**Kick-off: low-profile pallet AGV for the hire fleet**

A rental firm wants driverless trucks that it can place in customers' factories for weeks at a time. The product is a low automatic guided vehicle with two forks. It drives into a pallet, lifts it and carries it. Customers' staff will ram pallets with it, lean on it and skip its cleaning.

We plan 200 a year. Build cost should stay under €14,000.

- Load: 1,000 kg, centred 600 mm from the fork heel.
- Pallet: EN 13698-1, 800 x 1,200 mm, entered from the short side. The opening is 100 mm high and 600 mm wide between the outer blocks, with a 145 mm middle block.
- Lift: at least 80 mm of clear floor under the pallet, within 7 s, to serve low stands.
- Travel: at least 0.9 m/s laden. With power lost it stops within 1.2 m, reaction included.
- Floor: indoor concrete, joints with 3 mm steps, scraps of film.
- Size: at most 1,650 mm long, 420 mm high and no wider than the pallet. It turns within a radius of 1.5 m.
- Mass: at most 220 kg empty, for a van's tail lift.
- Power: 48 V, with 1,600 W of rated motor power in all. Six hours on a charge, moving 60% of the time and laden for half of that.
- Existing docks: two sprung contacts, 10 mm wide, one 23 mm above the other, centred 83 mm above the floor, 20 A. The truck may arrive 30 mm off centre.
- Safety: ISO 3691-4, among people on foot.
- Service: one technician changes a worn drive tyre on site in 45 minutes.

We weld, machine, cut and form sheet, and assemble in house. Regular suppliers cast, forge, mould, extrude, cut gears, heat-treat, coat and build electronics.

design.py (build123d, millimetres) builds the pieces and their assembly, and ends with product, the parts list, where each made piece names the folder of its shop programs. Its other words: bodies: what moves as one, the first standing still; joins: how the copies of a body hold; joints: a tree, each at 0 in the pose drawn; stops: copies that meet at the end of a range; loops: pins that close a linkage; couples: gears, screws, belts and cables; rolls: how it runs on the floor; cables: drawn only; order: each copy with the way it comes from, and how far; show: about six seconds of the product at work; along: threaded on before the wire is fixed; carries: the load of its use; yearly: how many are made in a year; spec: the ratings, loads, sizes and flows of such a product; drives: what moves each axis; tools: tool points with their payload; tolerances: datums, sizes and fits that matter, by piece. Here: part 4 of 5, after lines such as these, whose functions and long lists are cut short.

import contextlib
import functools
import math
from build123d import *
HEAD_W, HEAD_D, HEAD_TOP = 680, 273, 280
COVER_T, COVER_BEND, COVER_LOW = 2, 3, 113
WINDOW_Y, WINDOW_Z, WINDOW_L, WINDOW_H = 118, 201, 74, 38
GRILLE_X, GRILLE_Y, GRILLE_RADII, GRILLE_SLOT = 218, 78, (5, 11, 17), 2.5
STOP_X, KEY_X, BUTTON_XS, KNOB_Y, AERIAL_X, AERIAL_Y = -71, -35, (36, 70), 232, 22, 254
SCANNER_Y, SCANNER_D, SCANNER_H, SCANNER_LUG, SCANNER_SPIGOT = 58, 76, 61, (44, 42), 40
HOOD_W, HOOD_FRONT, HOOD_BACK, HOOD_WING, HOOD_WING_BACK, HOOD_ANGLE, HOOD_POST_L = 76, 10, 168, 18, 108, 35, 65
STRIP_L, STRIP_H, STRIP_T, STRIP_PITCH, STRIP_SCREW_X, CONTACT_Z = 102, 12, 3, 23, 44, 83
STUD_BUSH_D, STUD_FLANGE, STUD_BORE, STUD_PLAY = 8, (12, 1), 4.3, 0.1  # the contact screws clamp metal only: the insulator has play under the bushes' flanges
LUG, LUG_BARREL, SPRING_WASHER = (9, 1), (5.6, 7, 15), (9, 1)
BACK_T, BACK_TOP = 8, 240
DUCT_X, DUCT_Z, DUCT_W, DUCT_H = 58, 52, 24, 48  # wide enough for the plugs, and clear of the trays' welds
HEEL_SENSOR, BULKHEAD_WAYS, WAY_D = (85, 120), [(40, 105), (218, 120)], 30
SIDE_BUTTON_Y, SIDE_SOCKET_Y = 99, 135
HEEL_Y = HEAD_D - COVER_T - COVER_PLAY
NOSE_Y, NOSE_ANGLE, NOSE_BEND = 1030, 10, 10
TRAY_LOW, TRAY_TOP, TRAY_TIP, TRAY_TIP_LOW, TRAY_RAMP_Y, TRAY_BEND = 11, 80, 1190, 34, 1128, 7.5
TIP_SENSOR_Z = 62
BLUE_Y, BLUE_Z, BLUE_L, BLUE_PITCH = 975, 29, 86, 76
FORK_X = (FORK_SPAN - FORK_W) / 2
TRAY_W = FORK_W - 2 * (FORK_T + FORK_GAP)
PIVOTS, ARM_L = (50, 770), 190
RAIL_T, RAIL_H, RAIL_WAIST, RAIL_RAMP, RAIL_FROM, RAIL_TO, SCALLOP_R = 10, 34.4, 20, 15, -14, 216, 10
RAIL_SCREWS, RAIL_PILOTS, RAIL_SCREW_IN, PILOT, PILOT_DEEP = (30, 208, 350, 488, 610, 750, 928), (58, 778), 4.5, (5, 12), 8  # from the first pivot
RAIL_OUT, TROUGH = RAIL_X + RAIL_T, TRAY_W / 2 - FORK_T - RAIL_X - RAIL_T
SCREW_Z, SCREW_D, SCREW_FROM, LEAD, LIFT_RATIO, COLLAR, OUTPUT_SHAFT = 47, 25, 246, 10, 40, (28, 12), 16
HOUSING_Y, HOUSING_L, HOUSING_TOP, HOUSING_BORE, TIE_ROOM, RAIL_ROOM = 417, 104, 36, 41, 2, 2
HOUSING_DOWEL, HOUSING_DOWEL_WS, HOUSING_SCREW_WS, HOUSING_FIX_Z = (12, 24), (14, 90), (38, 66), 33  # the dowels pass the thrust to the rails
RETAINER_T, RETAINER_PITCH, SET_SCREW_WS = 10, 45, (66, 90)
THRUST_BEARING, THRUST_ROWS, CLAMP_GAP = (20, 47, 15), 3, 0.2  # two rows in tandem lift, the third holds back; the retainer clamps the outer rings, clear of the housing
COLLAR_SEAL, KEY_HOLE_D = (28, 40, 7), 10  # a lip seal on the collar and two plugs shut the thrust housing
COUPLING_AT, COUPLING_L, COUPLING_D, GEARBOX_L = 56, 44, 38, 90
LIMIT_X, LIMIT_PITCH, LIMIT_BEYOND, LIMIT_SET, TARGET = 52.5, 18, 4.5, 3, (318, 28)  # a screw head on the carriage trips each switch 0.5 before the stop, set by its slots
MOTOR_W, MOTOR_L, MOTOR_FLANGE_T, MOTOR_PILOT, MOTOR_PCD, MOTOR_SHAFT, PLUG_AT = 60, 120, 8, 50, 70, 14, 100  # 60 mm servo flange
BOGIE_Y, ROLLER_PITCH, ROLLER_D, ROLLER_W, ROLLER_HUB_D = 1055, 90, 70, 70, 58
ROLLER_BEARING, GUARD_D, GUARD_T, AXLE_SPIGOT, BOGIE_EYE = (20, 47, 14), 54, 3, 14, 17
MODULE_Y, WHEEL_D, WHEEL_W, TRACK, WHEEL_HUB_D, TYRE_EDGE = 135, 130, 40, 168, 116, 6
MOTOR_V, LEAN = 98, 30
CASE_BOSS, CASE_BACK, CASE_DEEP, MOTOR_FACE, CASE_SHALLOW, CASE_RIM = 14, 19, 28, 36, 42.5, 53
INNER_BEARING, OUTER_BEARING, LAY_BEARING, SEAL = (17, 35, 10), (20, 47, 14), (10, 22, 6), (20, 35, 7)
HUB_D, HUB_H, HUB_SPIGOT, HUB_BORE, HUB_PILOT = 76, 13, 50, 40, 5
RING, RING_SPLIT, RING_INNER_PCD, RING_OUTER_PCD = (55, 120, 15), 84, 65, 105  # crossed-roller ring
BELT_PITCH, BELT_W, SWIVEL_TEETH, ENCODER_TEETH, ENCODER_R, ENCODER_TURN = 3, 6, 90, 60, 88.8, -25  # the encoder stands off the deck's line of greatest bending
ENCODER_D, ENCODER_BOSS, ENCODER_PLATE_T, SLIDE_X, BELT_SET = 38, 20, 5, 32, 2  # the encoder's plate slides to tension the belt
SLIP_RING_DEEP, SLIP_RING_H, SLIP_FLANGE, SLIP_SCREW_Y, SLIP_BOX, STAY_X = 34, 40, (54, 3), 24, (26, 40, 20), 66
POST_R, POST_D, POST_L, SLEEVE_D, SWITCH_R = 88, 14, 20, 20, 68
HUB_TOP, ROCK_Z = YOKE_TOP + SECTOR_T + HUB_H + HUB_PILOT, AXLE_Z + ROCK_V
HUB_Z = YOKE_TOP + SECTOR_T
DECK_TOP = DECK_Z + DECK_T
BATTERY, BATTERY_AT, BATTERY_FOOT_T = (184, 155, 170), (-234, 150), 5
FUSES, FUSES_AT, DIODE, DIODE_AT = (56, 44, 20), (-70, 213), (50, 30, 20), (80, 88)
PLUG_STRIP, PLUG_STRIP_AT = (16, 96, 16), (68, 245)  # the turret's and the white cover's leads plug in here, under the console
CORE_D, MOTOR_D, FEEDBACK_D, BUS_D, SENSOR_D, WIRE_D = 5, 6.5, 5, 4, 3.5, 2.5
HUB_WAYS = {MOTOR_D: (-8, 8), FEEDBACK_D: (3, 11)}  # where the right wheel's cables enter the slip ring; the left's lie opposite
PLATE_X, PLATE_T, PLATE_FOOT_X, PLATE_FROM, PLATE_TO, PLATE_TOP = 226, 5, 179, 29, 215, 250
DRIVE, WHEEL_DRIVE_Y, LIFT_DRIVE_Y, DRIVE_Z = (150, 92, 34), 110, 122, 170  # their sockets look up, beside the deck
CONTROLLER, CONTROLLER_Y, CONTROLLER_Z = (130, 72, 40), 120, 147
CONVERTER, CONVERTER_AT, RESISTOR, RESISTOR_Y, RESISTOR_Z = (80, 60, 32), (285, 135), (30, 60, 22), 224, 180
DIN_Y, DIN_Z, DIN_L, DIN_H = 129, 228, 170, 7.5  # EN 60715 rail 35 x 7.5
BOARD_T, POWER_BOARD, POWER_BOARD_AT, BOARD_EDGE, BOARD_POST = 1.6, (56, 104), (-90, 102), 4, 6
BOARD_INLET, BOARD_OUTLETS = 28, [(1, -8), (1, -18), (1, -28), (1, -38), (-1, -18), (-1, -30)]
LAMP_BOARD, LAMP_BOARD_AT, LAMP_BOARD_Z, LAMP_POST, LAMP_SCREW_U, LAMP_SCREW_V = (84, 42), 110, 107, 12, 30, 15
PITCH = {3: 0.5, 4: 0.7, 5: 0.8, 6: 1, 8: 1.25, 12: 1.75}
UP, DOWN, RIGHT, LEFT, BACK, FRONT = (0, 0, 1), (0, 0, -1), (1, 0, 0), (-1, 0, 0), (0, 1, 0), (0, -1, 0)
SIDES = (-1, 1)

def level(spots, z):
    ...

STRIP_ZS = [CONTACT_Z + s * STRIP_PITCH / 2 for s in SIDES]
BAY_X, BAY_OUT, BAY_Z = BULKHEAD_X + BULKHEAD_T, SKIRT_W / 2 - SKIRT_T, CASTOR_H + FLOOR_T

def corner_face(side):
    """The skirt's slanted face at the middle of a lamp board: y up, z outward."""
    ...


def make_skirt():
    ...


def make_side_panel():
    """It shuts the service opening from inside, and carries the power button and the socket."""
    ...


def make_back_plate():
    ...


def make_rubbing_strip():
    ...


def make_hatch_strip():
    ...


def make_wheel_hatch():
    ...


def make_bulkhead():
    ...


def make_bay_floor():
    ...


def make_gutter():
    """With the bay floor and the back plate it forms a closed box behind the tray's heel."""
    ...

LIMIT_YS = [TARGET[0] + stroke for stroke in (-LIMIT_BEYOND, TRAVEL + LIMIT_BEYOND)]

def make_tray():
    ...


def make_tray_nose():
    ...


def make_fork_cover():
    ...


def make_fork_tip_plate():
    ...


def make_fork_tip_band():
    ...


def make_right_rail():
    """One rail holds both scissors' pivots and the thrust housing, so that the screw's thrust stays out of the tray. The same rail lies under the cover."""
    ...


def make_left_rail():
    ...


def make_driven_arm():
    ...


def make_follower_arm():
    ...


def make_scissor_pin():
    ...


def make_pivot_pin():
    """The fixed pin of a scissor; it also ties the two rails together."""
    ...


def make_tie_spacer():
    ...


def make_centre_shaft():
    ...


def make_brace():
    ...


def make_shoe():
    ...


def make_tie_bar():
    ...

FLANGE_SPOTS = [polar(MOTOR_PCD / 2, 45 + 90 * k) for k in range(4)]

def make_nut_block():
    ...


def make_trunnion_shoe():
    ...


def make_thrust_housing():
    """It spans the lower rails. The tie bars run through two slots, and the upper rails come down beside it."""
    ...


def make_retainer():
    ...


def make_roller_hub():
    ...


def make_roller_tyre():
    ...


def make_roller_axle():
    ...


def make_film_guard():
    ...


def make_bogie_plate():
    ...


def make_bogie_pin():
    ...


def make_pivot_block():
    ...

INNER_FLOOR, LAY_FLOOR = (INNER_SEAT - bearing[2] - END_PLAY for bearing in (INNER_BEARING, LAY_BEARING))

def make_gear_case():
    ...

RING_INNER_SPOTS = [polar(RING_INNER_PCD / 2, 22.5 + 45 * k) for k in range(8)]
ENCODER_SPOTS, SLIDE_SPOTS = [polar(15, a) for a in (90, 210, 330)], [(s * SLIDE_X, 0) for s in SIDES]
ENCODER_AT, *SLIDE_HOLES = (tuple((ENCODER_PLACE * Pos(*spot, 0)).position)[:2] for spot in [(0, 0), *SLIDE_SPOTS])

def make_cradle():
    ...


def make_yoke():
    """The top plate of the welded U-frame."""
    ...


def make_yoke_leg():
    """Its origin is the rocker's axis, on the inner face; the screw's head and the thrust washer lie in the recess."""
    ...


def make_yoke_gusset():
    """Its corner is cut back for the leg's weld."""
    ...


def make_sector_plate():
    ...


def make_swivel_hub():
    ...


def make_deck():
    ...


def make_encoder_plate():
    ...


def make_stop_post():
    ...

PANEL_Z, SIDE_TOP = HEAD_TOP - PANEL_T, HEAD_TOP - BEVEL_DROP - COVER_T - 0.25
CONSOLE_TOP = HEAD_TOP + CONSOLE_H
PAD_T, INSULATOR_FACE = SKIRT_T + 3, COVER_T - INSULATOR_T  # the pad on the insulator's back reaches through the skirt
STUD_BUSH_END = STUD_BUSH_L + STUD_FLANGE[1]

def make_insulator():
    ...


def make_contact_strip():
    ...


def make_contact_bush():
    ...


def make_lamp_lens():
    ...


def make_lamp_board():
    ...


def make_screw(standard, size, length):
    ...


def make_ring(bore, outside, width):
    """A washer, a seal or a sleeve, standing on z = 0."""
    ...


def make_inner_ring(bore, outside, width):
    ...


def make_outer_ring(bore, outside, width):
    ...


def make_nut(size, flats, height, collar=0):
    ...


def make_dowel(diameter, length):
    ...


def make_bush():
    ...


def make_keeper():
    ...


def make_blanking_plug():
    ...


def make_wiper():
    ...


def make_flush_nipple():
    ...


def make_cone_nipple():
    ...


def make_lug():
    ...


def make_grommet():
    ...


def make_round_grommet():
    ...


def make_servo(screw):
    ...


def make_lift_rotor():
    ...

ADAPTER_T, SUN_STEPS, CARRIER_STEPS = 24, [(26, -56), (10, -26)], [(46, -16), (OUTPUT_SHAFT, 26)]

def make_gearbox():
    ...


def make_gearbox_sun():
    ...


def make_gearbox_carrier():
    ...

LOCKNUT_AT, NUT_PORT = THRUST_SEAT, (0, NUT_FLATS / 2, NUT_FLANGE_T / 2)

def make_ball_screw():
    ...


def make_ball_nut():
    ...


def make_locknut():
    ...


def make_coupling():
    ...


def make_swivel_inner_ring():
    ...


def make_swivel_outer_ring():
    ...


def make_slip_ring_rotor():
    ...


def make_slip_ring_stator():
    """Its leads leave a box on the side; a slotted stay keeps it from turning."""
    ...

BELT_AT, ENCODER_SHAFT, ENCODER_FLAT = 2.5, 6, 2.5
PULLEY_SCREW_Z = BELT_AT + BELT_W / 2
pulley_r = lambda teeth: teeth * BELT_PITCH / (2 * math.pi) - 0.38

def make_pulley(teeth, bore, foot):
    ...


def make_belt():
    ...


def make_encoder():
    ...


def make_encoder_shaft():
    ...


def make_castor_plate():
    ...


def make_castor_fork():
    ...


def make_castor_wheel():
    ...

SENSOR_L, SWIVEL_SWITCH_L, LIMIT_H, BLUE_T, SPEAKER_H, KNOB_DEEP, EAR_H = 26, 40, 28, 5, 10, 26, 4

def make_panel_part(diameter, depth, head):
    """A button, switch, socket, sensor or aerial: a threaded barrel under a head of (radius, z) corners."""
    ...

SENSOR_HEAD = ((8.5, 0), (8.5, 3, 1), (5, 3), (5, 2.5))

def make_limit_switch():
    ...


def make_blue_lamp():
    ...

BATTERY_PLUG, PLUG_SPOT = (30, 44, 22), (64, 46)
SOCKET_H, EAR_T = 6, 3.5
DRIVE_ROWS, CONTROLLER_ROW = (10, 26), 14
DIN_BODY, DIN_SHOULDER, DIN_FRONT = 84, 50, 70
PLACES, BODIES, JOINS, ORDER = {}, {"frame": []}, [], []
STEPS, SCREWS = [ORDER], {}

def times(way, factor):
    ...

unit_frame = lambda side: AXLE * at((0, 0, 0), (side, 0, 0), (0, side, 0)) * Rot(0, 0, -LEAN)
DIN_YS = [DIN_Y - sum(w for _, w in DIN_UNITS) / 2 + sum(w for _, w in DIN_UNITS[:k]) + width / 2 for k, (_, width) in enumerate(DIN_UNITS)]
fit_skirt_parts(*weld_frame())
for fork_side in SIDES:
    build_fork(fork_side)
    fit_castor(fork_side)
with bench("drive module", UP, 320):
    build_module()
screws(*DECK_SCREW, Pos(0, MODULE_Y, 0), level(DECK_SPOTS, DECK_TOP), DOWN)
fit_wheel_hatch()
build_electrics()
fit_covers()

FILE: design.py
# Cables and their ways

BEND, LANE_X, PLUG_U, PLUG_V = 3.4, RAIL_OUT + TROUGH / 2, 33.5, 5.5
LANES = [(-1, 20.5, 0, 34), (0, 24, 0, 38), (0, 28.5, 0, 43), (0, 34.5, 0, 50), (-1.9, 40, -3, 57), (1.9, 40, 3, 57)]  # offset and height in the trough, and in the grommet
RED, BLUE, ORANGE, SIGNAL, SENSOR = "#c0281e plastic", "#2350b0 plastic", "#e8720c plastic", "#8a8d92 plastic", "black rubber"
CABLES = []


def bent(d, corners, body="frame"):
    """Points and directions along straight runs that are joined by bends of BEND diameters' radius."""
    corners = [Vector(corner) for corner in corners]
    ways = [(b - a).normalized() for a, b in zip(corners, corners[1:])]
    points = [(corners[0], ways[0])]
    for corner, before, after in zip(corners[1:], ways, ways[1:]):
        half = math.radians(before.get_angle(after)) / 2
        leg, bulge = BEND * d * math.tan(half), BEND * d * (1 / math.cos(half) - 1)
        middle = [(corner + (after - before).normalized() * bulge, (before + after).normalized())] * (half > 0.3)
        points += [(corner - before * leg, before), *middle, (corner + after * leg, after)]
    points.append((corners[-1], ways[-1]))
    apart = [p for p, q in zip(points, points[1:]) if p is points[0] or min((p[0] - q[0]).length, (p[0] - corners[0]).length) > 1]
    return [[body, [round(v, 2) for v in place], [round(v, 4) for v in way]] for place, way in apart + points[-1:]]


def cable(d, finish, start, legs, end):
    """legs: runs along the axes, each to the coordinate given, or to the end's; "+" joins two or three in a slanted run. start: a terminal, or the corners so far."""
    corners = list(start) if isinstance(start, list) else [start]
    for k, leg in enumerate(legs.split()):
        runs = {run[0]: run[1:] for run in leg.split("+")}
        corner = tuple(float(runs[axis] or last) if axis in runs else now for axis, now, last in zip("xyz", corners[-1], end))
        corners[len(corners) - (k == 0 and len(corners) > 1) :] = [corner]
    CABLES.append({"d": d, "finish": finish, "through": bent(d, corners[:-1] + [end])})


def in_fork(side, corners, lane):
    """From a part in a tray into the trough between the lower rail and the outer wall, along it, and ahead of the rails across to the grommet."""
    aside, low, across, high = LANES[lane]
    sooner = (low - LANES[0][1]) / 3
    way = [*corners, (LANE_X + aside, PIVOTS[0] + RAIL_FROM - 11 + sooner, low), (DUCT_X + across, 6 + sooner, high), (DUCT_X + across, -BACK_T - 2, high)]
    return [(side * (FORK_X + x), HEEL_Y + y, z) for x, y, z in way]


def lift_plug(side, end, lane):
    """It passes over the rail's waist before it sinks into its lane."""
    y, low = HOUSING_Y + HOUSING_L + GEARBOX_L + PLUG_AT + end * 6, LANES[lane][1]
    return in_fork(side, [(11, y, SCREW_Z + PLUG_U), (26, y, SCREW_Z + PLUG_U), (LANE_X, y, low + 9), (LANE_X, y - 40, low + 9), (LANE_X, y - 100, low)], lane)


def limit_lead(side, k):
    aside, z = LANES[4 + k][:2]
    return in_fork(side, [(LIMIT_X + 5, LIMIT_YS[k], z), (LANE_X + aside, LIMIT_YS[k], z)], 4 + k)


def blue_lead(side):
    return in_fork(side, [(TRAY_W / 2, BLUE_Y, BLUE_Z), (LANE_X, BLUE_Y, BLUE_Z), (LANE_X, BLUE_Y - 20, LANES[1][1])], 1)


def tip_lead(side):
    y, (aside, z) = TRAY_TIP - SENSOR_L, LANES[0][:2]
    return in_fork(side, [(0, y, TIP_SENSOR_Z), (0, y - 13, TIP_SENSOR_Z), (50, y - 13, TIP_SENSOR_Z), (66, BOGIE_Y + 15, 56), (LANE_X + aside, NOSE_Y - 15, z)], 0)


def wheel_lead(side, d, finish):
    """A wheel motor's cable from its plug to the slip ring's turning end."""
    plug = (unit_frame(side) * Pos(-PLUG_U, MOTOR_V + (PLUG_V if d == FEEDBACK_D else -PLUG_V), MOTOR_FACE - PLUG_AT + 13)).position
    x, y = times(HUB_WAYS[d], side)
    *way, (_, end, heading) = bent(d, [plug, (x, plug.Y - side * 3, plug.Z), (x, MODULE_Y + y, HUB_TOP - SLIP_RING_DEEP)], "rocker")
    CABLES.append({"d": d, "finish": finish, "through": [*way, ["swivel", end, heading]]})


controller = lambda along, row: (PLATE_X + CONTROLLER[2], CONTROLLER_Y + along, CONTROLLER_Z + row * CONTROLLER_ROW)
DRIVE_TOP = DRIVE_Z + DRIVE[1] / 2 + SOCKET_H
wheel_drive = lambda along, row: (BAY_X + DRIVE_ROWS[row], WHEEL_DRIVE_Y + along, DRIVE_TOP)
lift_drive = lambda along, row: (PLATE_X - PLATE_T - DRIVE_ROWS[row], LIFT_DRIVE_Y + along, DRIVE_TOP)
converter = lambda along: (CONVERTER_AT[0], CONVERTER_AT[1] + along, BAY_Z + CONVERTER[2])
slip_ring = lambda along: (SLIP_BOX[0], MODULE_Y + along, HUB_TOP + SLIP_RING_H - SLIP_BOX[2] / 2)
SAFETY, CHARGE_CONTACTOR, SECOND_CONTACTOR, FIRST_CONTACTOR = DIN_YS
terminal = lambda unit, row: (PLATE_X + DIN_SHOULDER, unit, DIN_Z + row * 32)
battery = lambda along: (BATTERY_AT[0] + PLUG_SPOT[0] + BATTERY_PLUG[0] / 2, BATTERY_AT[1] + PLUG_SPOT[1] + along, DECK_TOP + 12)
fuse = lambda end, along: (FUSES_AT[0] + end * FUSES[0] / 2, FUSES_AT[1] + along, DECK_TOP + 12)
diode = lambda end: (DIODE_AT[0] + end * DIODE[0] / 2, DIODE_AT[1], DECK_TOP + 12)
strip_socket = lambda along, row: (PLUG_STRIP_AT[0] + along, PLUG_STRIP_AT[1] + 4 * row, DECK_TOP + PLUG_STRIP[2])
strip_side = lambda along, side: (PLUG_STRIP_AT[0] + along, PLUG_STRIP_AT[1] + side * PLUG_STRIP[0] / 2, DECK_TOP + 8)
strip_end = lambda row: (PLUG_STRIP_AT[0] + PLUG_STRIP[1] / 2, PLUG_STRIP_AT[1] + 4 * row, DECK_TOP + 12)
lug = lambda k: (STRIP_SCREW_X + LUG_BARREL[2], INSULATOR_FACE + STUD_BUSH_END + CORE_D / 2, STRIP_ZS[k])
knob = lambda x, along=0: (x, KNOB_Y + along, CONSOLE_TOP - KNOB_DEEP)
aerial = lambda side: (side * AERIAL_X, AERIAL_Y, CONSOLE_TOP - 10)
speaker = lambda side: (side * (GRILLE_X - 11), GRILLE_Y, HEAD_TOP - COVER_T - SPEAKER_H + 1.5)
side_part = lambda y, up: (BAY_OUT - KNOB_DEEP + 8, y, WINDOW_Z + up)
lamp_plug = lambda side: tuple(corner_face(side).from_local_coords((0, LAMP_BOARD[1] / 2, 2.4 - LAMP_POST)))
board_plug = lambda side, y: (POWER_BOARD_AT[0] + side * POWER_BOARD[0] / 2, POWER_BOARD_AT[1] + y, DECK_TOP + BOARD_POST + BOARD_T + 2.5)
outlet = lambda k: board_plug(*BOARD_OUTLETS[k])
ENCODER_PLUG, SWITCH_END = (ENCODER_AT[0] + ENCODER_D / 2, MODULE_Y + ENCODER_AT[1], DECK_TOP + 10), (0, MODULE_Y - SWITCH_R, HUB_Z + 1.5 + SWIVEL_SWITCH_L)
scanner_plug = lambda x, y: (x, SCANNER_Y + y, HEAD_TOP - 8)
HEEL_PLUG, RESISTOR_PLUG = (HEEL_SENSOR[0], HEEL_Y - SENSOR_L, HEEL_SENSOR[1]), (BAY_X + RESISTOR[2] / 2, RESISTOR_Y, RESISTOR_Z + RESISTOR[1] / 2 + SOCKET_H)

# Rails
#   48 V: battery, 24 Ah, 33 A rated and 90 A peak -> its keyed plug -> 50 A slow fuse -> two contactors in series -> both drives, which charge their links softly; 6 mm2 cores.
#   48 V charge, 20 A: strips -> 32 A charge contactor -> diode -> 25 A fuse -> battery. The diode keeps the strips dead even behind a welded contact, which the mirror contact reports.
#     The contactor closes only while the controller senses the dock's voltage and the BMS allows it. A flat battery is charged at the side socket, through a 10 A fuse and no switch.
#   24 V, 5 A: battery -> 4 A fuse -> key switch -> power button -> converter -> controller, safety controller and both drives' logic; the controller feeds the power board.
#     With the key or the button off nothing draws, the contactors are open and the brakes closed.
#   24 V brakes, 1.2 A: safety controller's contacts -> the drives' brake outputs -> four spring brakes.
#   24 V release, 1.2 A: converter, or an outside pack at the side socket -> diodes and 2 A fuse in the plug strip -> key at "release" -> the drives' forced release inputs, which need no logic.
#     The wheels then roll free (240 N pushes the laden truck), and each console button, while held, lets one fork sink against its motor's dynamic brake. Torque stays off.
#   5 V, 25 mA: regulator on the power board.
# Drivers and inputs
#   Wheel motors, 10 A rated and 30 A peak, and their brakes: the drive on the bulkhead, orange cables through the slip ring; their encoders: grey cables beside them.
#   Lift motors, 10 A rated, limited to 13 A, and their brakes: the drive on the plate, orange cables in the trays; their encoders: grey cables beside them.
#   Brake resistor: the wheel drive's chopper, on the link of both drives. Lift limit switches: inputs of the lift drive.
#   Heel sensor, start button, the scanner's data, dock voltage, speakers and aerials: controller. Its CAN bus joins the BMS, both drives, the safety controller and the swivel encoder.
#   Corner lamps, blue lamps, buzzer and charge contactor: outputs of the power board, on RS-485 from the controller.
# Stop circuit
#   The safety controller reads the stop button, the key, the scanner's two outputs, both wheel encoders, the swivel's encoder and switch, the tip sensors and the three mirror contacts.
#   From speed and steering it selects the scanner's field: ahead 1.4 m to 1.02 m/s, ahead, left or right 0.45 m to 0.3 m/s, and one cut out for the dock to 0.1 m/s.
#   It trips above the field's speed, above 0.3 m/s forks first, and when a tip sensor sees something forks first.
#   A trip opens the drives' quick-stop inputs by wire (stop category 1: 0.7 s and 0.35 m from full speed with 1,000 kg), then safe torque off, the brakes' supply and both contactors;
#     these open within 0.1 s if the speed leaves the ramp. After the stop button it comes back on only from the reset button.
#   The fields are set for the spring brakes alone, 800 N: from 1.02 m/s, 0.25 s of response (0.26 m), 0.78 m of braking and a tenth for wear, and 0.25 m for the scanner's error and a foot.
for wheel_side in SIDES:
    wheel_lead(wheel_side, MOTOR_D, ORANGE)
    wheel_lead(wheel_side, FEEDBACK_D, SIGNAL)

# Supply
cable(CORE_D, RED, battery(1), "x", fuse(-1, -16))  # battery plus to the fuses
cable(CORE_D, RED, fuse(1, -18), "x6 y258 x320 y158 z224 y z x", terminal(FIRST_CONTACTOR, 1))  # 50 A fuse to the first contactor
cable(CORE_D, RED, terminal(FIRST_CONTACTOR, -1), "x294 y x", terminal(SECOND_CONTACTOR, -1))  # first to second contactor
cable(CORE_D, RED, terminal(SECOND_CONTACTOR, 1), "x294 y224 x y z", lift_drive(66, 0))  # second contactor to the lift drive
cable(CORE_D, BLUE, battery(-16), "x z", lift_drive(58, 0))  # battery minus to the lift drive
cable(CORE_D, RED, lift_drive(56, 1), "z242 x z", wheel_drive(68, 0))  # plus on to the wheel drive
cable(CORE_D, BLUE, lift_drive(48, 1), "z240 x z", wheel_drive(60, 0))  # minus on to the wheel drive
cable(FEEDBACK_D, SENSOR, RESISTOR_PLUG, "z244 x+y z", wheel_drive(68, 1))  # brake resistor
cable(WIRE_D, RED, fuse(1, 16), "x-32 y262 x144 z240 y244 z y264 x y", strip_side(-40, 1))  # 4 A fuse to the key's plug
cable(WIRE_D, RED, strip_side(10, 1), "y262 x118 y240 x304 z224 y z x", side_part(SIDE_BUTTON_Y, 4))  # key's plug to the power button
cable(WIRE_D, RED, side_part(SIDE_BUTTON_Y, -4), "x304 z124 x z", converter(-36))  # power button to the converter
cable(WIRE_D, BLUE, converter(-20), "z124 x264 y50 x232 y26 x z232 y z", lift_drive(-68, 0))  # converter minus
cable(BUS_D, SENSOR, converter(-4), "z x", controller(11, -1))  # 24 V to the controller
cable(BUS_D, SENSOR, converter(4), "z128 x318 y x290 z x", terminal(SAFETY + 28, -1))  # 24 V to the safety controller
cable(SENSOR_D, SENSOR, converter(20), "z126 y218 x184 z236 y x z", lift_drive(34, 0))  # 24 V to the drives' logic
cable(SENSOR_D, SENSOR, lift_drive(34, 1), "z234 x z", wheel_drive(46, 1))  # logic supply on to the wheel drive

# Charging
cable(CORE_D, RED, lug(1), "x76 x112+y40+z110 x208 y220 x294 z160 y z x", terminal(CHARGE_CONTACTOR, -1))  # upper strip to the charge contactor
cable(CORE_D, RED, terminal(CHARGE_CONTACTOR, 1), "x322 z224 y78 z x286 y40 x122 y x", diode(1))  # charge contactor to the diode
cable(CORE_D, RED, diode(-1), "x-24 y x", fuse(1, -8))  # diode to the 25 A fuse
cable(CORE_D, BLUE, lug(0), "x76 x112+y40+z100 x174 y78 x210 y z240 x z", wheel_drive(-68, 1))  # lower strip to minus
cable(WIRE_D, SENSOR, terminal(CHARGE_CONTACTOR - 7, -1), "x286 z x", controller(-0.25, 1))  # dock voltage, through an in-line fuse
cable(WIRE_D, SENSOR, terminal(CHARGE_CONTACTOR + 9, 1), "x300 z240 y112 z274 x144 z242 y18 z x-52 y x", outlet(2))  # coil of the charge contactor
cable(SENSOR_D, SIGNAL, battery(-8), "x78 y226 x198 z186 x280 y z x", controller(30, 1))  # the BMS's state and temperature

cable(WIRE_D, RED, fuse(1, 8), "x2 y266 x300 z244 y z x", side_part(SIDE_SOCKET_Y, 5))  # 10 A fuse to the charge socket
cable(WIRE_D, BLUE, side_part(SIDE_SOCKET_Y, -5), "x304 y z274 x z", lift_drive(50, 0))  # charge socket to minus

# Turret and white cover: these leads end in the plug strip, and lie in loops that let the top panel tip up on its front edge
cable(BUS_D, SENSOR, knob(STOP_X), "z298 x82+y214 y x z", strip_socket(-42, 1))  # stop button, two channels
cable(SENSOR_D, SENSOR, knob(KEY_X), "z292 x84+y218 y x z", strip_socket(-30, 1))  # key switch
cable(WIRE_D, SENSOR, knob(0), "z282 x-56+y216 y x z", strip_socket(-18, -1))  # buzzer
cable(WIRE_D, SENSOR, knob(BUTTON_XS[0]), "z286 x-48+y216 y x z", strip_socket(-6, -1))  # start button
cable(WIRE_D, SENSOR, knob(BUTTON_XS[1]), "z304 x-24+y214 y x z", strip_socket(10, -1))  # reset button
cable(WIRE_D, SENSOR, speaker(1), "x154 z240 y160 z x y", strip_side(16, -1))  # right speaker
cable(WIRE_D, SENSOR, speaker(-1), "x-198 y58 z240 x-144 z y178 x y", strip_side(8, -1))  # left speaker

# Brake release
cable(WIRE_D, SENSOR, converter(30), "z124 x264 y244 z x130 y262 x y", strip_side(42, 1))  # 24 V from the converter
cable(WIRE_D, SENSOR, side_part(SIDE_SOCKET_Y + 5, 0), "x280 y242 z y268 x y", strip_side(26, 1))  # 24 V from an outside pack
cable(WIRE_D, SENSOR, strip_side(32, -1), "y x z", wheel_drive(54, 1))  # release of the wheel brakes
cable(WIRE_D, SENSOR, strip_side(40, -1), "y x z", lift_drive(68, 1))  # release of the two lift brakes

# Stop circuit
cable(FEEDBACK_D, SENSOR, strip_end(-1), "x314 z224 y z x", terminal(SAFETY + 28, 1))  # stop button, reset button and the key's position
cable(BUS_D, SENSOR, scanner_plug(12, 6), "z258 x50 y116 x160 z230 x188 z274 x304 z232 y88 z y x", terminal(SAFETY - 20, 1))  # the scanner's supply and two safety outputs
cable(BUS_D, SENSOR, scanner_plug(12, -4), "z258 x158 z226 y22 z164 x236 y x302 z x", terminal(SAFETY - 28, 1))  # the scanner's field selection
cable(BUS_D, SENSOR, terminal(SAFETY - 28, -1), "x290 z168 x236 y22 x192 z236 y x z", wheel_drive(-58, 1))  # wheel drive: quick stop, safe torque off and the brakes' supply
cable(BUS_D, SENSOR, wheel_drive(-34, 1), "z236 x z", lift_drive(-46, 1))  # the same on to the lift drive
cable(BUS_D, SIGNAL, wheel_drive(-50, 1), "z274 y30 x258 y x302 z x", terminal(SAFETY - 20, -1))  # left wheel encoder, passed through to the speed monitor
cable(BUS_D, SIGNAL, wheel_drive(-42, 1), "z254 x224 y38 x280 y x308 z x", terminal(SAFETY - 12, -1))  # right wheel encoder, passed through to the speed monitor
cable(BUS_D, SIGNAL, ENCODER_PLUG, "x72 y186 x156 z232 y222 x308 y z x", terminal(SAFETY + 12, 1))  # swivel encoder
cable(SENSOR_D, SENSOR, SWITCH_END, "z269.5 y108 x206 z236 y42 z x288 y x", terminal(SAFETY - 12, 1))  # swivel switch
cable(SENSOR_D, SENSOR, tip_lead(1), "y232 x272 z172 y x296 z x", terminal(SAFETY + 4, -1))  # right tip sensor
cable(SENSOR_D, SENSOR, tip_lead(-1), "y234 x-222 z256 y258 x306 y228 z228 y z x", terminal(SAFETY - 4, 1))  # left tip sensor
cable(WIRE_D, SENSOR, terminal(SAFETY + 12, -1), "x286 z162 y z x", terminal(FIRST_CONTACTOR - 12, -1))  # coil and mirror contact of the first contactor
cable(WIRE_D, SENSOR, terminal(SAFETY + 20, -1), "x296 y x", terminal(SECOND_CONTACTOR - 12, -1))  # coil and mirror contact of the second contactor
cable(WIRE_D, SENSOR, terminal(SAFETY + 20, 1), "x294 y x", terminal(CHARGE_CONTACTOR - 8, 1))  # mirror contact of the charge contactor
cable(SENSOR_D, SIGNAL, terminal(SAFETY - 4, -1), "x288 z x", controller(-44.5, 1))  # bus to the safety controller: its state, and the steering angle

# Motors and their sensors
cable(MOTOR_D, ORANGE, slip_ring(-13.5), "x z", wheel_drive(11.5, 0))  # left wheel motor and brake
cable(FEEDBACK_D, SIGNAL, slip_ring(-6), "x z", wheel_drive(19, 1))  # left wheel encoder
cable(MOTOR_D, ORANGE, slip_ring(13.5), "x z", wheel_drive(38.5, 0))  # right wheel motor and brake
cable(FEEDBACK_D, SIGNAL, slip_ring(6), "x z", wheel_drive(31, 1))  # right wheel encoder
cable(MOTOR_D, ORANGE, lift_plug(-1, -1, 3), "y234 z270 x-104 y160 x y z", lift_drive(-16, 1))  # left lift motor and brake
cable(FEEDBACK_D, SIGNAL, lift_plug(-1, 1, 2), "y240 z270 x22 y186 x176 z204 y144 z240 x y z", lift_drive(-16, 0))  # left lift encoder
cable(MOTOR_D, ORANGE, lift_plug(1, -1, 3), "y232 z262 x y z", lift_drive(16, 1))  # right lift motor and brake
cable(FEEDBACK_D, SIGNAL, lift_plug(1, 1, 2), "y240 z240 x y z", lift_drive(16, 0))  # right lift encoder
cable(SENSOR_D, SENSOR, limit_lead(-1, 1), "y244 z272 x220 y z248 x z", lift_drive(-5, 1))  # left lift lowered
cable(SENSOR_D, SENSOR, limit_lead(-1, 0), "y246 z268 x6 y168 x y144 z236 y z", lift_drive(-5, 0))  # left lift raised
cable(SENSOR_D, SENSOR, limit_lead(1, 1), "y244 z246 x170 y x z", lift_drive(5, 1))  # right lift lowered
cable(SENSOR_D, SENSOR, limit_lead(1, 0), "y244 z130 x182 y z236 x z", lift_drive(5, 0))  # right lift raised

# Controller and power board
cable(BUS_D, SIGNAL, controller(-54, 1), "x300 y106 z274 x z236 y z", lift_drive(-58, 0))  # bus to the lift drive
cable(BUS_D, SIGNAL, lift_drive(-31, 1), "z236 x z", wheel_drive(-19, 1))  # bus on to the wheel drive
cable(FEEDBACK_D, SIGNAL, scanner_plug(6, -13), "z255 x168 y216 x284 z y x", controller(-42, -1))  # the scanner's data
cable(BUS_D, SIGNAL, board_plug(1, BOARD_INLET), "x-48 y22 x154 z160 x236 y50 x284 z132 y z x", controller(-32, 1))  # power board
cable(SENSOR_D, SENSOR, HEEL_PLUG, "y226 x278 z158 y z x", controller(54, -1))  # heel sensor
cable(BUS_D, SENSOR, strip_end(1), "x280 z162 y z x", controller(44, -1))  # start button and speakers
cable(WIRE_D, SENSOR, aerial(1), "z310 x-72 z274 x276 z180 y z x", controller(46, 1))  # right aerial, with a loop
cable(WIRE_D, SENSOR, aerial(-1), "z318 x-80 z271 x256 z x276 y x", controller(55, 1))  # left aerial, with a loop
cable(WIRE_D, SENSOR, strip_side(24, -1), "y228 x146 z240 y158 z x-36 y x", outlet(0))  # buzzer
cable(WIRE_D, SENSOR, blue_lead(1), "y230 x224 z228 x158 y106 z x-30 y x", outlet(1))  # right blue lamp
cable(WIRE_D, SENSOR, lamp_plug(1), "z138 x238 y30 z x118 y x", outlet(3))  # right corner lamp
cable(WIRE_D, SENSOR, lamp_plug(-1), "z x-128 y x", outlet(4))  # left corner lamp
cable(WIRE_D, SENSOR, blue_lead(-1), "y238 x-226 z x-138 y x", outlet(5))  # left blue lamp

# Materials, finishes and what is bought

S235, S355, DC01, ALLOY = "mild steel S235", "structural steel S355", "steel DC01", "alloy steel 42CrMo4"
GEAR_STEEL, SHAFT_STEEL, ALUMINIUM = "case-hardening steel 16MnCr5", "hardened shaft steel", "aluminium 6061-T6"
BLACK, WHITE, BLACKENED, ZINC, URETHANE = "#1c1d1f paint", "#eef0ee paint", "blackened steel", "zinc steel", "#b8571c plastic"
DARK, GREY = "#202124 plastic", "#c9ccd0 plastic"
DARK_SCREWS = ("Rail screw, thread lock", "Pivot screw, thread lock", "Housing screw, thread lock", "Panel screw, thread lock", "Black screw M3x10, thread lock", "Black screw M4x12, thread lock", "Axle screw, thread lock")
WHEEL_MOTOR = "servo motor 48 V 400 W 1.27 N m 3000 rpm, 60 mm flange, pinion shaft m1 z20, with shaft seal, 1.3 N m brake and sin/cos safety encoder"
LIFT_MOTOR = "servo motor 48 V 400 W 1.27 N m 3000 rpm, 60 mm flange, with 1.3 N m brake and encoder"
GEARBOX, BALL_SCREW = "planetary gearbox 60 mm 40:1, 50 N m, 90 N m peak", "ball screw 25 x 10 with collar, flanged nut and wipers, Ca 29 kN, C0a 71 kN"
SWIVEL_RING, SLIP_RING = "crossed-roller bearing RU85 55 x 120 x 15, sealed", "slip ring 40 mm, 6 x 15 A (30 A peak) and 16 x 2 A, with plugs"
ENCODER, SCANNER = "absolute safety encoder 38 mm 14 bit CANopen Safety, PL d, 24 V 1 W", "2D safety laser scanner, PL d, 270 degrees 24 V 4 W, with two OSSD outputs, eight selectable fields to 3 m, navigation data and status display"
CASTOR = "sprung twin-wheel swivel castor 50 mm, polyurethane, 300 kg, 150 N as fitted, 60 N/mm, 5 mm to its stop"


def made(folder, material, finish):
    return {"folder": folder, "material": material, "finish": finish}


def bought(name, finish, grams, *threads, **more):
    return {"bought": name, "finish": finish, "grams": grams, **({"threads": [t for group in threads for t in group]} if threads else {}), **more}


def thread(male, size, spots, way, length, pitch=None):
    return [{"male": male, "d": size, "pitch": pitch or PITCH[size], "from": list(spot), "to": list(Vector(spot) + Vector(way) * length)} for spot in spots]


ORIGIN = [(0, 0, 0)]
barrel = lambda size, pitch, length=14: thread(True, size, ORIGIN, DOWN, length, pitch)
# Bushes, dowels, lip seals and the ball screw's journals are sold a little over size for their press fits, and are drawn nominal
# Cable ties, plugs and all lugs but the charging strips' are left undrawn
BEARINGS = {"Roller bearing": ("6204-2RS C3", ROLLER_BEARING, 110), "Inner wheel bearing": ("6003-2RS", INNER_BEARING, 39), "Outer wheel bearing": ("6204-2RS", OUTER_BEARING, 110), "Layshaft bearing": ("6900-2RS", LAY_BEARING, 10)}
PIECES = {
    "Back plate": made("back_plate", S355, BLACK),
    "Bulkhead": made("bulkhead", S235, BLACK),
    "Bay floor": made("bay_floor", S235, BLACK),
    "Skirt": made("skirt", S235, BLACK),
    "Rubbing strip": made("rubbing_strip", S235, BLACK),
    "Cable gutter": made("cable_gutter", S235, BLACK),
    "Side panel": made("side_panel", S235, BLACK),
    "Wheel hatch": made("wheel_hatch", S235, BLACK),
    "Hatch strip": made("hatch_strip", S235, BLACK),
    "Tray": made("tray", S355, BLACK),
    "Tray nose": made("tray_nose", S355, BLACK),
    "Fork cover": made("fork_cover", S235, BLACK),
    "Fork tip plate": made("fork_tip_plate", S235, BLACK),
    "Fork tip band": made("fork_tip_band", S235, BLACK),
    "Right rail": made("right_rail", S355, BLACKENED),
    "Left rail": made("left_rail", S355, BLACKENED),
    "Driven arm": made("driven_arm", S355, BLACKENED),
    "Follower arm": made("follower_arm", S355, BLACKENED),
    "Scissor pin": made("scissor_pin", SHAFT_STEEL, "steel"),
    "Pivot pin": made("pivot_pin", SHAFT_STEEL, "steel"),
    "Tie bar spacer": made("tie_bar_spacer", S235, BLACKENED),
    "Centre shaft": made("centre_shaft", SHAFT_STEEL, "steel"),
    "Brace": made("brace", S355, BLACKENED),
    "Shoe": made("shoe", "phosphor bronze", "bronze"),
    "Tie bar": made("tie_bar", S355, BLACKENED),
    "Nut block": made("nut_block", S355, BLACKENED),
    "Thrust housing": made("thrust_housing", S355, BLACKENED),
    "Trunnion shoe": made("trunnion_shoe", "phosphor bronze", "bronze"),
    "Encoder plate": made("encoder_plate", S235, ZINC),
    "Bearing retainer": made("bearing_retainer", S235, ZINC),
    "Roller hub": made("roller_hub", S355, BLACKENED),
    "Roller tyre": made("roller_tyre", "TPU", URETHANE),
    "Roller axle": made("roller_axle", ALLOY, BLACKENED),
    "Film guard": made("film_guard", S235, ZINC),
    "Bogie plate": made("bogie_plate", S355, BLACKENED),
    "Bogie pin": made("bogie_pin", SHAFT_STEEL, "steel"),
    "Pivot block": made("pivot_block", S355, BLACKENED),
    "Gear case": made("gear_case", ALUMINIUM, "aluminium"),
    "Gear lid": made("gear_lid", ALUMINIUM, "aluminium"),
    "Wheel shaft": made("wheel_shaft", ALLOY, "steel"),
    "Layshaft": made("layshaft", GEAR_STEEL, "steel"),
    "First gear": made("first_gear", GEAR_STEEL, "steel"),
    "Final gear": made("final_gear", GEAR_STEEL, "steel"),
    "Wheel hub": made("wheel_hub", S355, BLACKENED),
    "Wheel end plate": made("wheel_end_plate", ALLOY, BLACKENED),
    "Wheel tyre": made("wheel_tyre", "TPU", URETHANE),
    "Cradle": made("cradle", ALUMINIUM, "aluminium"),
    "Yoke": made("yoke", S355, ZINC),
    "Yoke leg": made("yoke_leg", S355, ZINC),
    "Yoke gusset": made("yoke_gusset", S355, ZINC),
    "Sector plate": made("sector_plate", S235, ZINC),
    "Swivel hub": made("swivel_hub", S355, BLACKENED),
    "Deck": made("deck", S355, ZINC),
    "Stop post": made("stop_post", S355, ZINC),
    "Cover wall": made("cover_wall", DC01, WHITE),
    "Right shoulder": made("right_shoulder", DC01, WHITE),
    "Left shoulder": made("left_shoulder", DC01, WHITE),
    "Cover back": made("cover_back", DC01, WHITE),
    "Cover tab": made("cover_tab", DC01, WHITE),
    "Top panel": made("top_panel", S235, BLACK),
    "Console": made("console", DC01, BLACK),
    "Console face": made("console_face", DC01, BLACK),
    "Scanner hood": made("scanner_hood", S355, BLACK),
    "Contact insulator": made("contact_insulator", "phenolic laminate", "black plastic"),
    "Contact strip": made("contact_strip", "brass C260", "brass"),
    "Contact bush": made("contact_bush", "brass C360", "brass"),
    "Lamp lens": made("lamp_lens", "acrylic", "clear"),
    "Lamp board": made("lamp_board", "FR4", "white plastic"),
    "Power board": made("power_board", "FR4", "green plastic"),
    "Electrics plate": made("electrics_plate", "aluminium 5052-H32", "aluminium"),
    **{name: {"bought": f"{standard} M{size}x{length}", **({"finish": BLACKENED} if name in DARK_SCREWS else {})} for name, (standard, size, length) in SCREWS.items()},
    "Contact screw": {"bought": "ISO10642 M4x20", "material": "brass C260", "finish": "brass"},  # clamps strip, bush and lug, which carry the charging current
    "Contact nut": {"bought": "ISO4032 M4", "material": "brass C260", "finish": "brass"},
    "Conical washer M4": bought("conical spring lock washer DIN 6796 M4", ZINC, 0.4),  # drawn pressed flat
    "Cable lug": bought("tinned copper ring lug M4 for 6 mm2", ZINC, 2, material="copper"),
    **{f"{name} {ring}": bought("sealed ball bearing {}, {} x {} x {}".format(number, *size), "steel", round(grams * share)) for name, (number, size, grams) in BEARINGS.items() for ring, share in (("inner", 0.35), ("outer", 0.65))},
    "Thrust bearing inner": bought("angular contact ball screw support bearing 20TAC47 20 x 47 x 15, greased", "steel", 45),
    "Thrust bearing outer": bought("angular contact ball screw support bearing 20TAC47 20 x 47 x 15, greased", "steel", 90),
    "Swivel ring inner": bought(SWIVEL_RING, "steel", 400, thread(False, 5, level(RING_INNER_SPOTS, 0), UP, RING[2])),
    "Swivel ring outer": bought(SWIVEL_RING, "steel", 600),
    "Bush": bought("flanged self-lubricating bush 16 x 18 x 9, PTFE on bronze", "bronze", 5, material="phosphor bronze"),
    "Lip seal": bought("rotary shaft lip seal 20 x 35 x 7 NBR", "black rubber", 8, material="rubber NBR"),
    "Collar seal": bought("rotary shaft lip seal 28 x 40 x 7 NBR", "black rubber", 8, material="rubber NBR"),
    # Shoes, trunnions and ball nuts are assembled with NLGI 2 EP lithium grease; the nipples take it every 500 hours, with the forks raised and propped.
    "Rail grease nipple": bought("flush drive-in grease nipple 5 x 5", "brass", 0.7),
    "Nut grease nipple": bought("grease nipple DIN 71412 A M6, self-locking taper thread", ZINC, 3, barrel(6, 1, 5)),
    "Shoe wiper": bought("oiled wool felt wiper strip 3 x 3 x 7", "#d8d2c0 plastic", 0.02, material="felt"),
    "Castor plate": bought(CASTOR, ZINC, 360),
    "Castor fork": bought(CASTOR, ZINC, 340),
    "Castor wheel": bought(CASTOR, URETHANE, 130),
    "Ball screw": bought(BALL_SCREW, "steel", 750, thread(True, 20, [(0, 0, LOCKNUT_AT - 1)], UP, COUPLING_AT - LOCKNUT_AT + 0.5, 1)),
    "Ball nut": bought(BALL_SCREW, "steel", 600, thread(False, 6, [NUT_PORT], FRONT, 7)),
    "Screw locknut": bought("precision locknut M20x1", BLACKENED, 35, thread(False, 20, ORIGIN, UP, 10, 1)),
    "Coupling": bought("keyed steel Oldham coupling 38 mm, 16 to 16, 80 N m", "steel", 310, thread(False, 6, [(0, COUPLING_D / 2, w - COUPLING_AT) for w in SET_SCREW_WS], FRONT, 10)),
    "Planetary gearbox": bought(GEARBOX, "aluminium", 800, thread(False, 5, level(FLANGE_SPOTS, -GEARBOX_L), UP, ADAPTER_T)),
    "Gearbox sun": bought(GEARBOX, "steel", 100),
    "Gearbox carrier": bought(GEARBOX, "steel", 350),
    "Lift motor": bought(LIFT_MOTOR, "black paint", 1300),
    "Lift motor rotor": bought(LIFT_MOTOR, "steel", 350),
    "Wheel motor": bought(WHEEL_MOTOR, "black paint", 1300),
    "Wheel motor rotor": bought(WHEEL_MOTOR, "steel", 350),
    "Wheel key": bought("parallel key DIN 6885 A 6 x 6 x 16", "steel", 4),
    "End washer": bought("large washer ISO 7093 M6", ZINC, 3),
    "Dowel 4x16": {"bought": "ISO2338 4x16"},
    "Housing dowel": {"bought": "ISO2338 12x24"},
    "Pilot pin": {"bought": "ISO2338 5x12"},
    "Rocker stop pin": bought("dowel pin with pulling thread ISO 8735 12 x 28", "steel", 24),
    "Rocker shim pack": bought("pack of shim washers DIN 988 16 x 22, 0.1 to 2 mm each", "steel", 4),
    "Rocker thrust washer": bought("self-lubricating thrust washer 16 x 30 x 1.5, PTFE on bronze, steel-backed", "bronze", 6, material="phosphor bronze"),
    "Slip ring rotor": bought(SLIP_RING, "aluminium", 110),
    "Slip ring stator": bought(SLIP_RING, DARK, 140),
    "Cable keeper": bought("self-adhesive EPDM foam strip 8 x 8 x 280", "black rubber", 3, material="foam"),
    "Blanking plug": bought("ribbed blanking plug 10", "black rubber", 0.8, material="rubber NBR"),
    "Rocker screw, thread lock": bought("shoulder screw 16 x 40 M12", BLACKENED, 112, barrel(12, 1.75, 18)),
    "Stop sleeve": bought("rubber buffer sleeve 13.5 x 20 x 14", "black rubber", 3, material="rubber NBR"),
    "Swivel encoder": bought(ENCODER, "aluminium", 90, thread(False, 3, level(ENCODER_SPOTS, 0), UP, 7)),
    "Encoder shaft": bought(ENCODER, "steel", 15),
    "Swivel pulley": bought("timing pulley 3M 90 teeth, bore 76", "aluminium", 35),
    "Encoder pulley": bought("timing pulley 3M 60 teeth, bore 6, tapped between the teeth", "aluminium", 62, thread(False, 4, [(pulley_r(ENCODER_TEETH), 0, PULLEY_SCREW_Z)], LEFT, pulley_r(ENCODER_TEETH) - ENCODER_SHAFT / 2)),
    "Encoder belt": bought("toothed belt 3M, 6 mm wide, 135 teeth", "black rubber", 6, material="rubber CR"),
    "Swivel switch": bought("inductive switch M8 24 V", "chrome", 15, thread(True, 8, ORIGIN, UP, SWIVEL_SWITCH_L, 1)),
    "Lift limit switch": bought("inductive switch, block type, 24 V", "#e0a400 plastic", 12),
    "Photoelectric sensor": bought("photoelectric sensor M12 24 V", DARK, 20, barrel(12, 1, SENSOR_L)),
    "Thin nut M8": {"bought": "ISO4035 M8x1"},
    "Thin nut M12": {"bought": "ISO4035 M12x1"},
    "Lock nut M3": {"bought": "ISO10511 M3"},
    "Washer M5": {"bought": "ISO7089 M5"},
    "Lamp standoff": {"bought": "STANDOFF M3x12"},
    "Board spacer": bought("hexagon spacer M3 x 6, male and female", "brass", 1, barrel(3, 0.5, 6), thread(False, 3, [(0, 0, BOARD_POST)], DOWN, 5)),
    "Panel pillar": bought("hexagon spacer M4 x 25, male and female", ZINC, 8, barrel(4, 0.7, 8), thread(False, 4, [(0, 0, PANEL_Z - DECK_TOP)], DOWN, 12)),
    "Hood post": bought("hexagon spacer M4 x 65, female", BLACKENED, 25, thread(False, 4, ORIGIN, UP, 12), thread(False, 4, [(0, 0, HOOD_POST_L)], DOWN, 12)),
    "Grommet": bought("oval cable grommet 48 x 24 for 8 mm plate", "black rubber", 4, material="rubber EPDM"),
    "Bulkhead grommet": bought("round cable grommet 30 for 12 mm plate", "black rubber", 2, material="rubber EPDM"),
    "Blue lamp": bought("blue LED strip lamp 24 V 1.5 W", "#8fa8ff plastic", 10),
    "Speaker": bought("speaker 48 mm 8 ohm 3 W", DARK, 25),
    "Battery": bought("lithium-ion battery pack 48 V 24 Ah in a steel case, with BMS protection, thermistor, CAN port and keyed isolating plug", "#2a4f8f paint", 11000),
    "Servo drive": bought("two-axis servo drive 48 V 2 x 30 A peak, CANopen, with 24 V logic supply, safe torque off, quick-stop input, encoder pass-through, soft start, chopper, dynamic brake, brake outputs and forced brake release inputs", "#3a3d42 paint", 600),
    "Controller": bought("fanless navigation controller 24 V 15 W with Wi-Fi, inertial sensor, inputs and amplifier", "aluminium", 550),
    "Mounting rail": bought("DIN rail 35 x 7.5", ZINC, 50),
    "Fuse block": bought("covered fuse block 58 V with a 50 A, a 25 A, a 10 A and a 4 A fuse", DARK, 90),
    "Charge diode": bought("ideal diode module 80 V 40 A, potted, with covered terminals", "#50555c plastic", 60),
    "Turret plug strip": bought("plug-in terminal strip 60 V 8 A with keyed plugs, two diodes and a 2 A fuse", GREY, 45),
    "Contactor": bought("DC contactor 60 V 63 A, coil 24 V 2 W, with mirror contact and rail clip", GREY, 230),
    "Charge contactor": bought("DC contactor 60 V 32 A, coil 24 V 2 W, with mirror contact and rail clip", GREY, 170),
    "Safety controller": bought("safety controller 24 V 5 W, PL e, with two-axis speed monitor, CANopen Safety, timed relay outputs, plug-in terminals and rail clip", "#e6c000 plastic", 420),
    "Converter": bought("potted DC converter 48 V to 24 V 120 W", "#50555c plastic", 280),
    "Brake resistor": bought("aluminium-housed brake resistor 3.3 ohm, 2 kJ a stop", "aluminium", 110),
    "Scanner": bought(SCANNER, DARK, 310),
    "Scanner display": bought(SCANNER, "#ff3b30 plastic", 3),
    "Stop button": bought("emergency stop button 22 mm, two NC contacts, 24 V", "#c81e28 plastic", 45, barrel(22, 1)),
    "Stop button collar": bought("collar for 22 mm emergency stop", "#e8b923 plastic", 6),
    "Key switch": bought("key switch 19 mm 60 V 5 A, two poles, three positions: off, run, release", "chrome", 35, barrel(19, 1)),
    "Buzzer": bought("panel buzzer 22 mm 24 V 0.5 W", DARK, 25, barrel(22, 1)),
    "Push button": bought("push button 19 mm 24 V, two contacts", DARK, 20, barrel(19, 1)),
    "Power button": bought("latching push button 19 mm 60 V 5 A", "chrome", 20, barrel(19, 1)),
    "Charge socket": bought("keyed charging socket 19 mm 60 V 10 A, touch-proof, with two pins for an outside brake feed, and cap", DARK, 15, barrel(19, 1)),
    "Aerial": bought("stub antenna 2.4 and 5 GHz on SMA bulkhead", DARK, 6, barrel(6.35, 0.7, 10)),
    "Panel nut M19": bought("panel nut M19x1", "chrome", 3, thread(False, 19, ORIGIN, UP, 3, 1)),
    "Panel nut M22": bought("panel nut M22x1", DARK, 2, thread(False, 22, ORIGIN, UP, 4, 1)),
    "Panel nut SMA": bought("panel nut for SMA bulkhead", "brass", 0.4, thread(False, 6.35, ORIGIN, UP, 2, 0.7)),
}

if __name__ == "__main__":
    assembly = Compound(children=[
        *[place * make_back_plate() for place in PLACES["Back plate"]],  # Back plate
        *[place * make_bulkhead() for place in PLACES["Bulkhead"]],  # Bulkhead
        *[place * make_bay_floor() for place in PLACES["Bay floor"]],  # Bay floor
        *[place * make_skirt() for place in PLACES["Skirt"]],  # Skirt
        *[place * make_tray() for place in PLACES["Tray"]],  # Tray
        *[place * make_tray_nose() for place in PLACES["Tray nose"]],  # Tray nose
        *[place * make_rubbing_strip() for place in PLACES["Rubbing strip"]],  # Rubbing strip
        *[place * make_gutter() for place in PLACES["Cable gutter"]],  # Cable gutter
        *[place * make_wheel_hatch() for place in PLACES["Wheel hatch"]],  # Wheel hatch
        *[place * make_hatch_strip() for place in PLACES["Hatch strip"]],  # Hatch strip
        *[place * make_screw(*SCREWS["Button screw M6x12, thread lock"]) for place in PLACES["Button screw M6x12, thread lock"]],  # Button screw M6x12, thread lock
        *[place * make_side_panel() for place in PLACES["Side panel"]],  # Side panel
        *[place * make_castor_plate() for place in PLACES["Castor plate"]],  # Castor plate
        *[place * make_castor_fork() for place in PLACES["Castor fork"]],  # Castor fork
        *[place * make_castor_wheel() for place in PLACES["Castor wheel"]],  # Castor wheel
        *[place * make_screw(*SCREWS["Button screw M6x10, thread lock"]) for place in PLACES["Button screw M6x10, thread lock"]],  # Button screw M6x10, thread lock
        *[place * make_insulator() for place in PLACES["Contact insulator"]],  # Contact insulator
        *[place * make_contact_strip() for place in PLACES["Contact strip"]],  # Contact strip
        *[place * make_screw(*SCREWS["Contact screw"]) for place in PLACES["Contact screw"]],  # Contact screw
        *[place * make_contact_bush() for place in PLACES["Contact bush"]],  # Contact bush
        *[place * make_lug() for place in PLACES["Cable lug"]],  # Cable lug
        *[place * make_ring(STUD_BORE, *SPRING_WASHER) for place in PLACES["Conical washer M4"]],  # Conical washer M4
        *[place * make_nut(4, 7, 3.2) for place in PLACES["Contact nut"]],  # Contact nut
        *[place * make_screw(*SCREWS["Skirt screw"]) for place in PLACES["Skirt screw"]],  # Skirt screw
        *[place * make_nut(3, 5.5, 2.4, 1.6) for place in PLACES["Lock nut M3"]],  # Lock nut M3
        *[place * make_lamp_lens() for place in PLACES["Lamp lens"]],  # Lamp lens
        *[place * make_ring(3, 4.2, LAMP_POST) for place in PLACES["Lamp standoff"]],  # Lamp standoff
        *[place * make_lamp_board() for place in PLACES["Lamp board"]],  # Lamp board
        *[place * make_screw(*SCREWS["Button screw M3x6, thread lock"]) for place in PLACES["Button screw M3x6, thread lock"]],  # Button screw M3x6, thread lock
        *[place * make_grommet() for place in PLACES["Grommet"]],  # Grommet
        *[place * make_round_grommet() for place in PLACES["Bulkhead grommet"]],  # Bulkhead grommet
        *[place * make_blanking_plug() for place in PLACES["Blanking plug"]],  # Blanking plug
        *[place * make_panel_part(12, SENSOR_L, SENSOR_HEAD) for place in PLACES["Photoelectric sensor"]],  # Photoelectric sensor
        *[place * make_nut(12, 18, 6) for place in PLACES["Thin nut M12"]],  # Thin nut M12
        *[place * make_roller_hub() for place in PLACES["Roller hub"]],  # Roller hub
        *[place * make_roller_tyre() for place in PLACES["Roller tyre"]],  # Roller tyre
        *[place * make_roller_axle() for place in PLACES["Roller axle"]],  # Roller axle
        *[place * make_inner_ring(*ROLLER_BEARING) for place in PLACES["Roller bearing inner"]],  # Roller bearing inner
        *[place * make_outer_ring(*ROLLER_BEARING) for place in PLACES["Roller bearing outer"]],  # Roller bearing outer
        *[place * make_film_guard() for place in PLACES["Film guard"]],  # Film guard
        *[place * make_bogie_plate() for place in PLACES["Bogie plate"]],  # Bogie plate
        *[place * make_screw(*SCREWS["Axle screw, thread lock"]) for place in PLACES["Axle screw, thread lock"]],  # Axle screw, thread lock
        *[place * make_bush() for place in PLACES["Bush"]],  # Bush
        *[place * make_bogie_pin() for place in PLACES["Bogie pin"]],  # Bogie pin
        *[place * make_pivot_block() for place in PLACES["Pivot block"]],  # Pivot block
        *[place * make_screw(*SCREWS["Pivot screw, thread lock"]) for place in PLACES["Pivot screw, thread lock"]],  # Pivot screw, thread lock
        *[place * make_screw(*SCREWS["Rail screw, thread lock"]) for place in PLACES["Rail screw, thread lock"]],  # Rail screw, thread lock
        *[place * make_ball_screw() for place in PLACES["Ball screw"]],  # Ball screw
        *[place * make_ball_nut() for place in PLACES["Ball nut"]],  # Ball nut
        *[place * make_nut_block() for place in PLACES["Nut block"]],  # Nut block
        *[place * make_screw(*SCREWS["Cap screw M6x20, thread lock"]) for place in PLACES["Cap screw M6x20, thread lock"]],  # Cap screw M6x20, thread lock
        *[place * make_retainer() for place in PLACES["Bearing retainer"]],  # Bearing retainer
        *[place * make_ring(*COLLAR_SEAL) for place in PLACES["Collar seal"]],  # Collar seal
        *[place * make_cone_nipple() for place in PLACES["Nut grease nipple"]],  # Nut grease nipple
        *[place * make_inner_ring(*THRUST_BEARING) for place in PLACES["Thrust bearing inner"]],  # Thrust bearing inner
        *[place * make_outer_ring(*THRUST_BEARING) for place in PLACES["Thrust bearing outer"]],  # Thrust bearing outer
        *[place * make_locknut() for place in PLACES["Screw locknut"]],  # Screw locknut
        *[place * make_coupling() for place in PLACES["Coupling"]],  # Coupling
        *[place * make_thrust_housing() for place in PLACES["Thrust housing"]],  # Thrust housing
        *[place * make_screw(*SCREWS["Housing screw, thread lock"]) for place in PLACES["Housing screw, thread lock"]],  # Housing screw, thread lock
        *[place * make_dowel(*HOUSING_DOWEL) for place in PLACES["Housing dowel"]],  # Housing dowel
        *[place * make_screw(*SCREWS["Black screw M4x12, thread lock"]) for place in PLACES["Black screw M4x12, thread lock"]],  # Black screw M4x12, thread lock
        *[place * make_gearbox() for place in PLACES["Planetary gearbox"]],  # Planetary gearbox
        *[place * make_gearbox_sun() for place in PLACES["Gearbox sun"]],  # Gearbox sun
        *[place * make_gearbox_carrier() for place in PLACES["Gearbox carrier"]],  # Gearbox carrier
        *[place * make_screw(*SCREWS["Motor screw, thread lock"]) for place in PLACES["Motor screw, thread lock"]],  # Motor screw, thread lock
        *[place * make_screw(*SCREWS["Set screw M6x8, thread lock"]) for place in PLACES["Set screw M6x8, thread lock"]],  # Set screw M6x8, thread lock
        *[place * make_servo(5) for place in PLACES["Lift motor"]],  # Lift motor
        *[place * make_lift_rotor() for place in PLACES["Lift motor rotor"]],  # Lift motor rotor
        *[place * make_screw(*SCREWS["Cap screw M5x16, thread lock"]) for place in PLACES["Cap screw M5x16, thread lock"]],  # Cap screw M5x16, thread lock
        *[place * make_trunnion_shoe() for place in PLACES["Trunnion shoe"]],  # Trunnion shoe
        *[place * make_tie_bar() for place in PLACES["Tie bar"]],  # Tie bar
        *[place * make_screw(*SCREWS["Target screw, thread lock"]) for place in PLACES["Target screw, thread lock"]],  # Target screw, thread lock
        *[place * make_tie_spacer() for place in PLACES["Tie bar spacer"]],  # Tie bar spacer
        *[place * make_scissor_pin() for place in PLACES["Scissor pin"]],  # Scissor pin
        *[place * make_pivot_pin() for place in PLACES["Pivot pin"]],  # Pivot pin
        *[place * make_driven_arm() for place in PLACES["Driven arm"]],  # Driven arm
        *[place * make_brace() for place in PLACES["Brace"]],  # Brace
        *[place * make_centre_shaft() for place in PLACES["Centre shaft"]],  # Centre shaft
        *[place * make_follower_arm() for place in PLACES["Follower arm"]],  # Follower arm
        *[place * make_ring(6.4, 18, 1.6) for place in PLACES["End washer"]],  # End washer
        *[place * make_screw(*SCREWS["Shaft screw, thread lock"]) for place in PLACES["Shaft screw, thread lock"]],  # Shaft screw, thread lock
        *[place * make_shoe() for place in PLACES["Shoe"]],  # Shoe
        *[place * make_wiper() for place in PLACES["Shoe wiper"]],  # Shoe wiper
        *[place * make_flush_nipple() for place in PLACES["Rail grease nipple"]],  # Rail grease nipple
        *[place * make_left_rail() for place in PLACES["Left rail"]],  # Left rail
        *[place * make_right_rail() for place in PLACES["Right rail"]],  # Right rail
        *[place * make_dowel(*PILOT) for place in PLACES["Pilot pin"]],  # Pilot pin
        *[place * make_keeper() for place in PLACES["Cable keeper"]],  # Cable keeper
        *[place * make_limit_switch() for place in PLACES["Lift limit switch"]],  # Lift limit switch
        *[place * make_screw(*SCREWS["Button screw M3x8, thread lock"]) for place in PLACES["Button screw M3x8, thread lock"]],  # Button screw M3x8, thread lock
        *[place * make_blue_lamp() for place in PLACES["Blue lamp"]],  # Blue lamp
        *[place * make_screw(*SCREWS["Black screw M3x10, thread lock"]) for place in PLACES["Black screw M3x10, thread lock"]],  # Black screw M3x10, thread lock
        *[place * make_fork_cover() for place in PLACES["Fork cover"]],  # Fork cover
        *[place * make_fork_tip_plate() for place in PLACES["Fork tip plate"]],  # Fork tip plate
        *[place * make_fork_tip_band() for place in PLACES["Fork tip band"]],  # Fork tip band
        *[place * make_deck() for place in PLACES["Deck"]],  # Deck
        *[place * make_screw(*SCREWS["Cap screw M6x30, thread lock"]) for place in PLACES["Cap screw M6x30, thread lock"]],  # Cap screw M6x30, thread lock
        *[place * make_swivel_inner_ring() for place in PLACES["Swivel ring inner"]],  # Swivel ring inner
        *[place * make_swivel_outer_ring() for place in PLACES["Swivel ring outer"]],  # Swivel ring outer

        *[place * make_stop_post() for place in PLACES["Stop post"]],  # Stop post
        *[place * make_ring(POST_D - 0.5, SLEEVE_D, 14) for place in PLACES["Stop sleeve"]],  # Stop sleeve
        *[place * make_encoder_plate() for place in PLACES["Encoder plate"]],  # Encoder plate
        *[place * make_encoder() for place in PLACES["Swivel encoder"]],  # Swivel encoder
        *[place * make_encoder_shaft() for place in PLACES["Encoder shaft"]],  # Encoder shaft
        *[place * make_screw(*SCREWS["Encoder screw, thread lock"]) for place in PLACES["Encoder screw, thread lock"]],  # Encoder screw, thread lock
        *[place * make_screw(*SCREWS["Cap screw M5x25, thread lock"]) for place in PLACES["Cap screw M5x25, thread lock"]],  # Cap screw M5x25, thread lock
        *[place * make_ring(5.3, 10, 1) for place in PLACES["Washer M5"]],  # Washer M5
        *[place * make_pulley(ENCODER_TEETH, ENCODER_SHAFT, False) for place in PLACES["Encoder pulley"]],  # Encoder pulley
        *[place * make_screw(*SCREWS["Set screw M4x20, thread lock"]) for place in PLACES["Set screw M4x20, thread lock"]],  # Set screw M4x20, thread lock
        *[place * make_swivel_hub() for place in PLACES["Swivel hub"]],  # Swivel hub
        *[place * make_pulley(SWIVEL_TEETH, HUB_D, True) for place in PLACES["Swivel pulley"]],  # Swivel pulley
        *[place * make_belt() for place in PLACES["Encoder belt"]],  # Encoder belt
        *[place * make_sector_plate() for place in PLACES["Sector plate"]],  # Sector plate
        *[place * make_yoke() for place in PLACES["Yoke"]],  # Yoke
        *[place * make_yoke_leg() for place in PLACES["Yoke leg"]],  # Yoke leg
        *[place * make_yoke_gusset() for place in PLACES["Yoke gusset"]],  # Yoke gusset
        *[place * make_screw(*SCREWS["Cap screw M5x45, thread lock"]) for place in PLACES["Cap screw M5x45, thread lock"]],  # Cap screw M5x45, thread lock
        *[place * make_slip_ring_rotor() for place in PLACES["Slip ring rotor"]],  # Slip ring rotor
        *[place * make_slip_ring_stator() for place in PLACES["Slip ring stator"]],  # Slip ring stator
        *[place * make_dowel(8, SWIVEL_SWITCH_L) for place in PLACES["Swivel switch"]],  # Swivel switch
        *[place * make_nut(8, 13, 4) for place in PLACES["Thin nut M8"]],  # Thin nut M8
        *[place * make_cradle() for place in PLACES["Cradle"]],  # Cradle
        *[place * make_gear_case() for place in PLACES["Gear case"]],  # Gear case
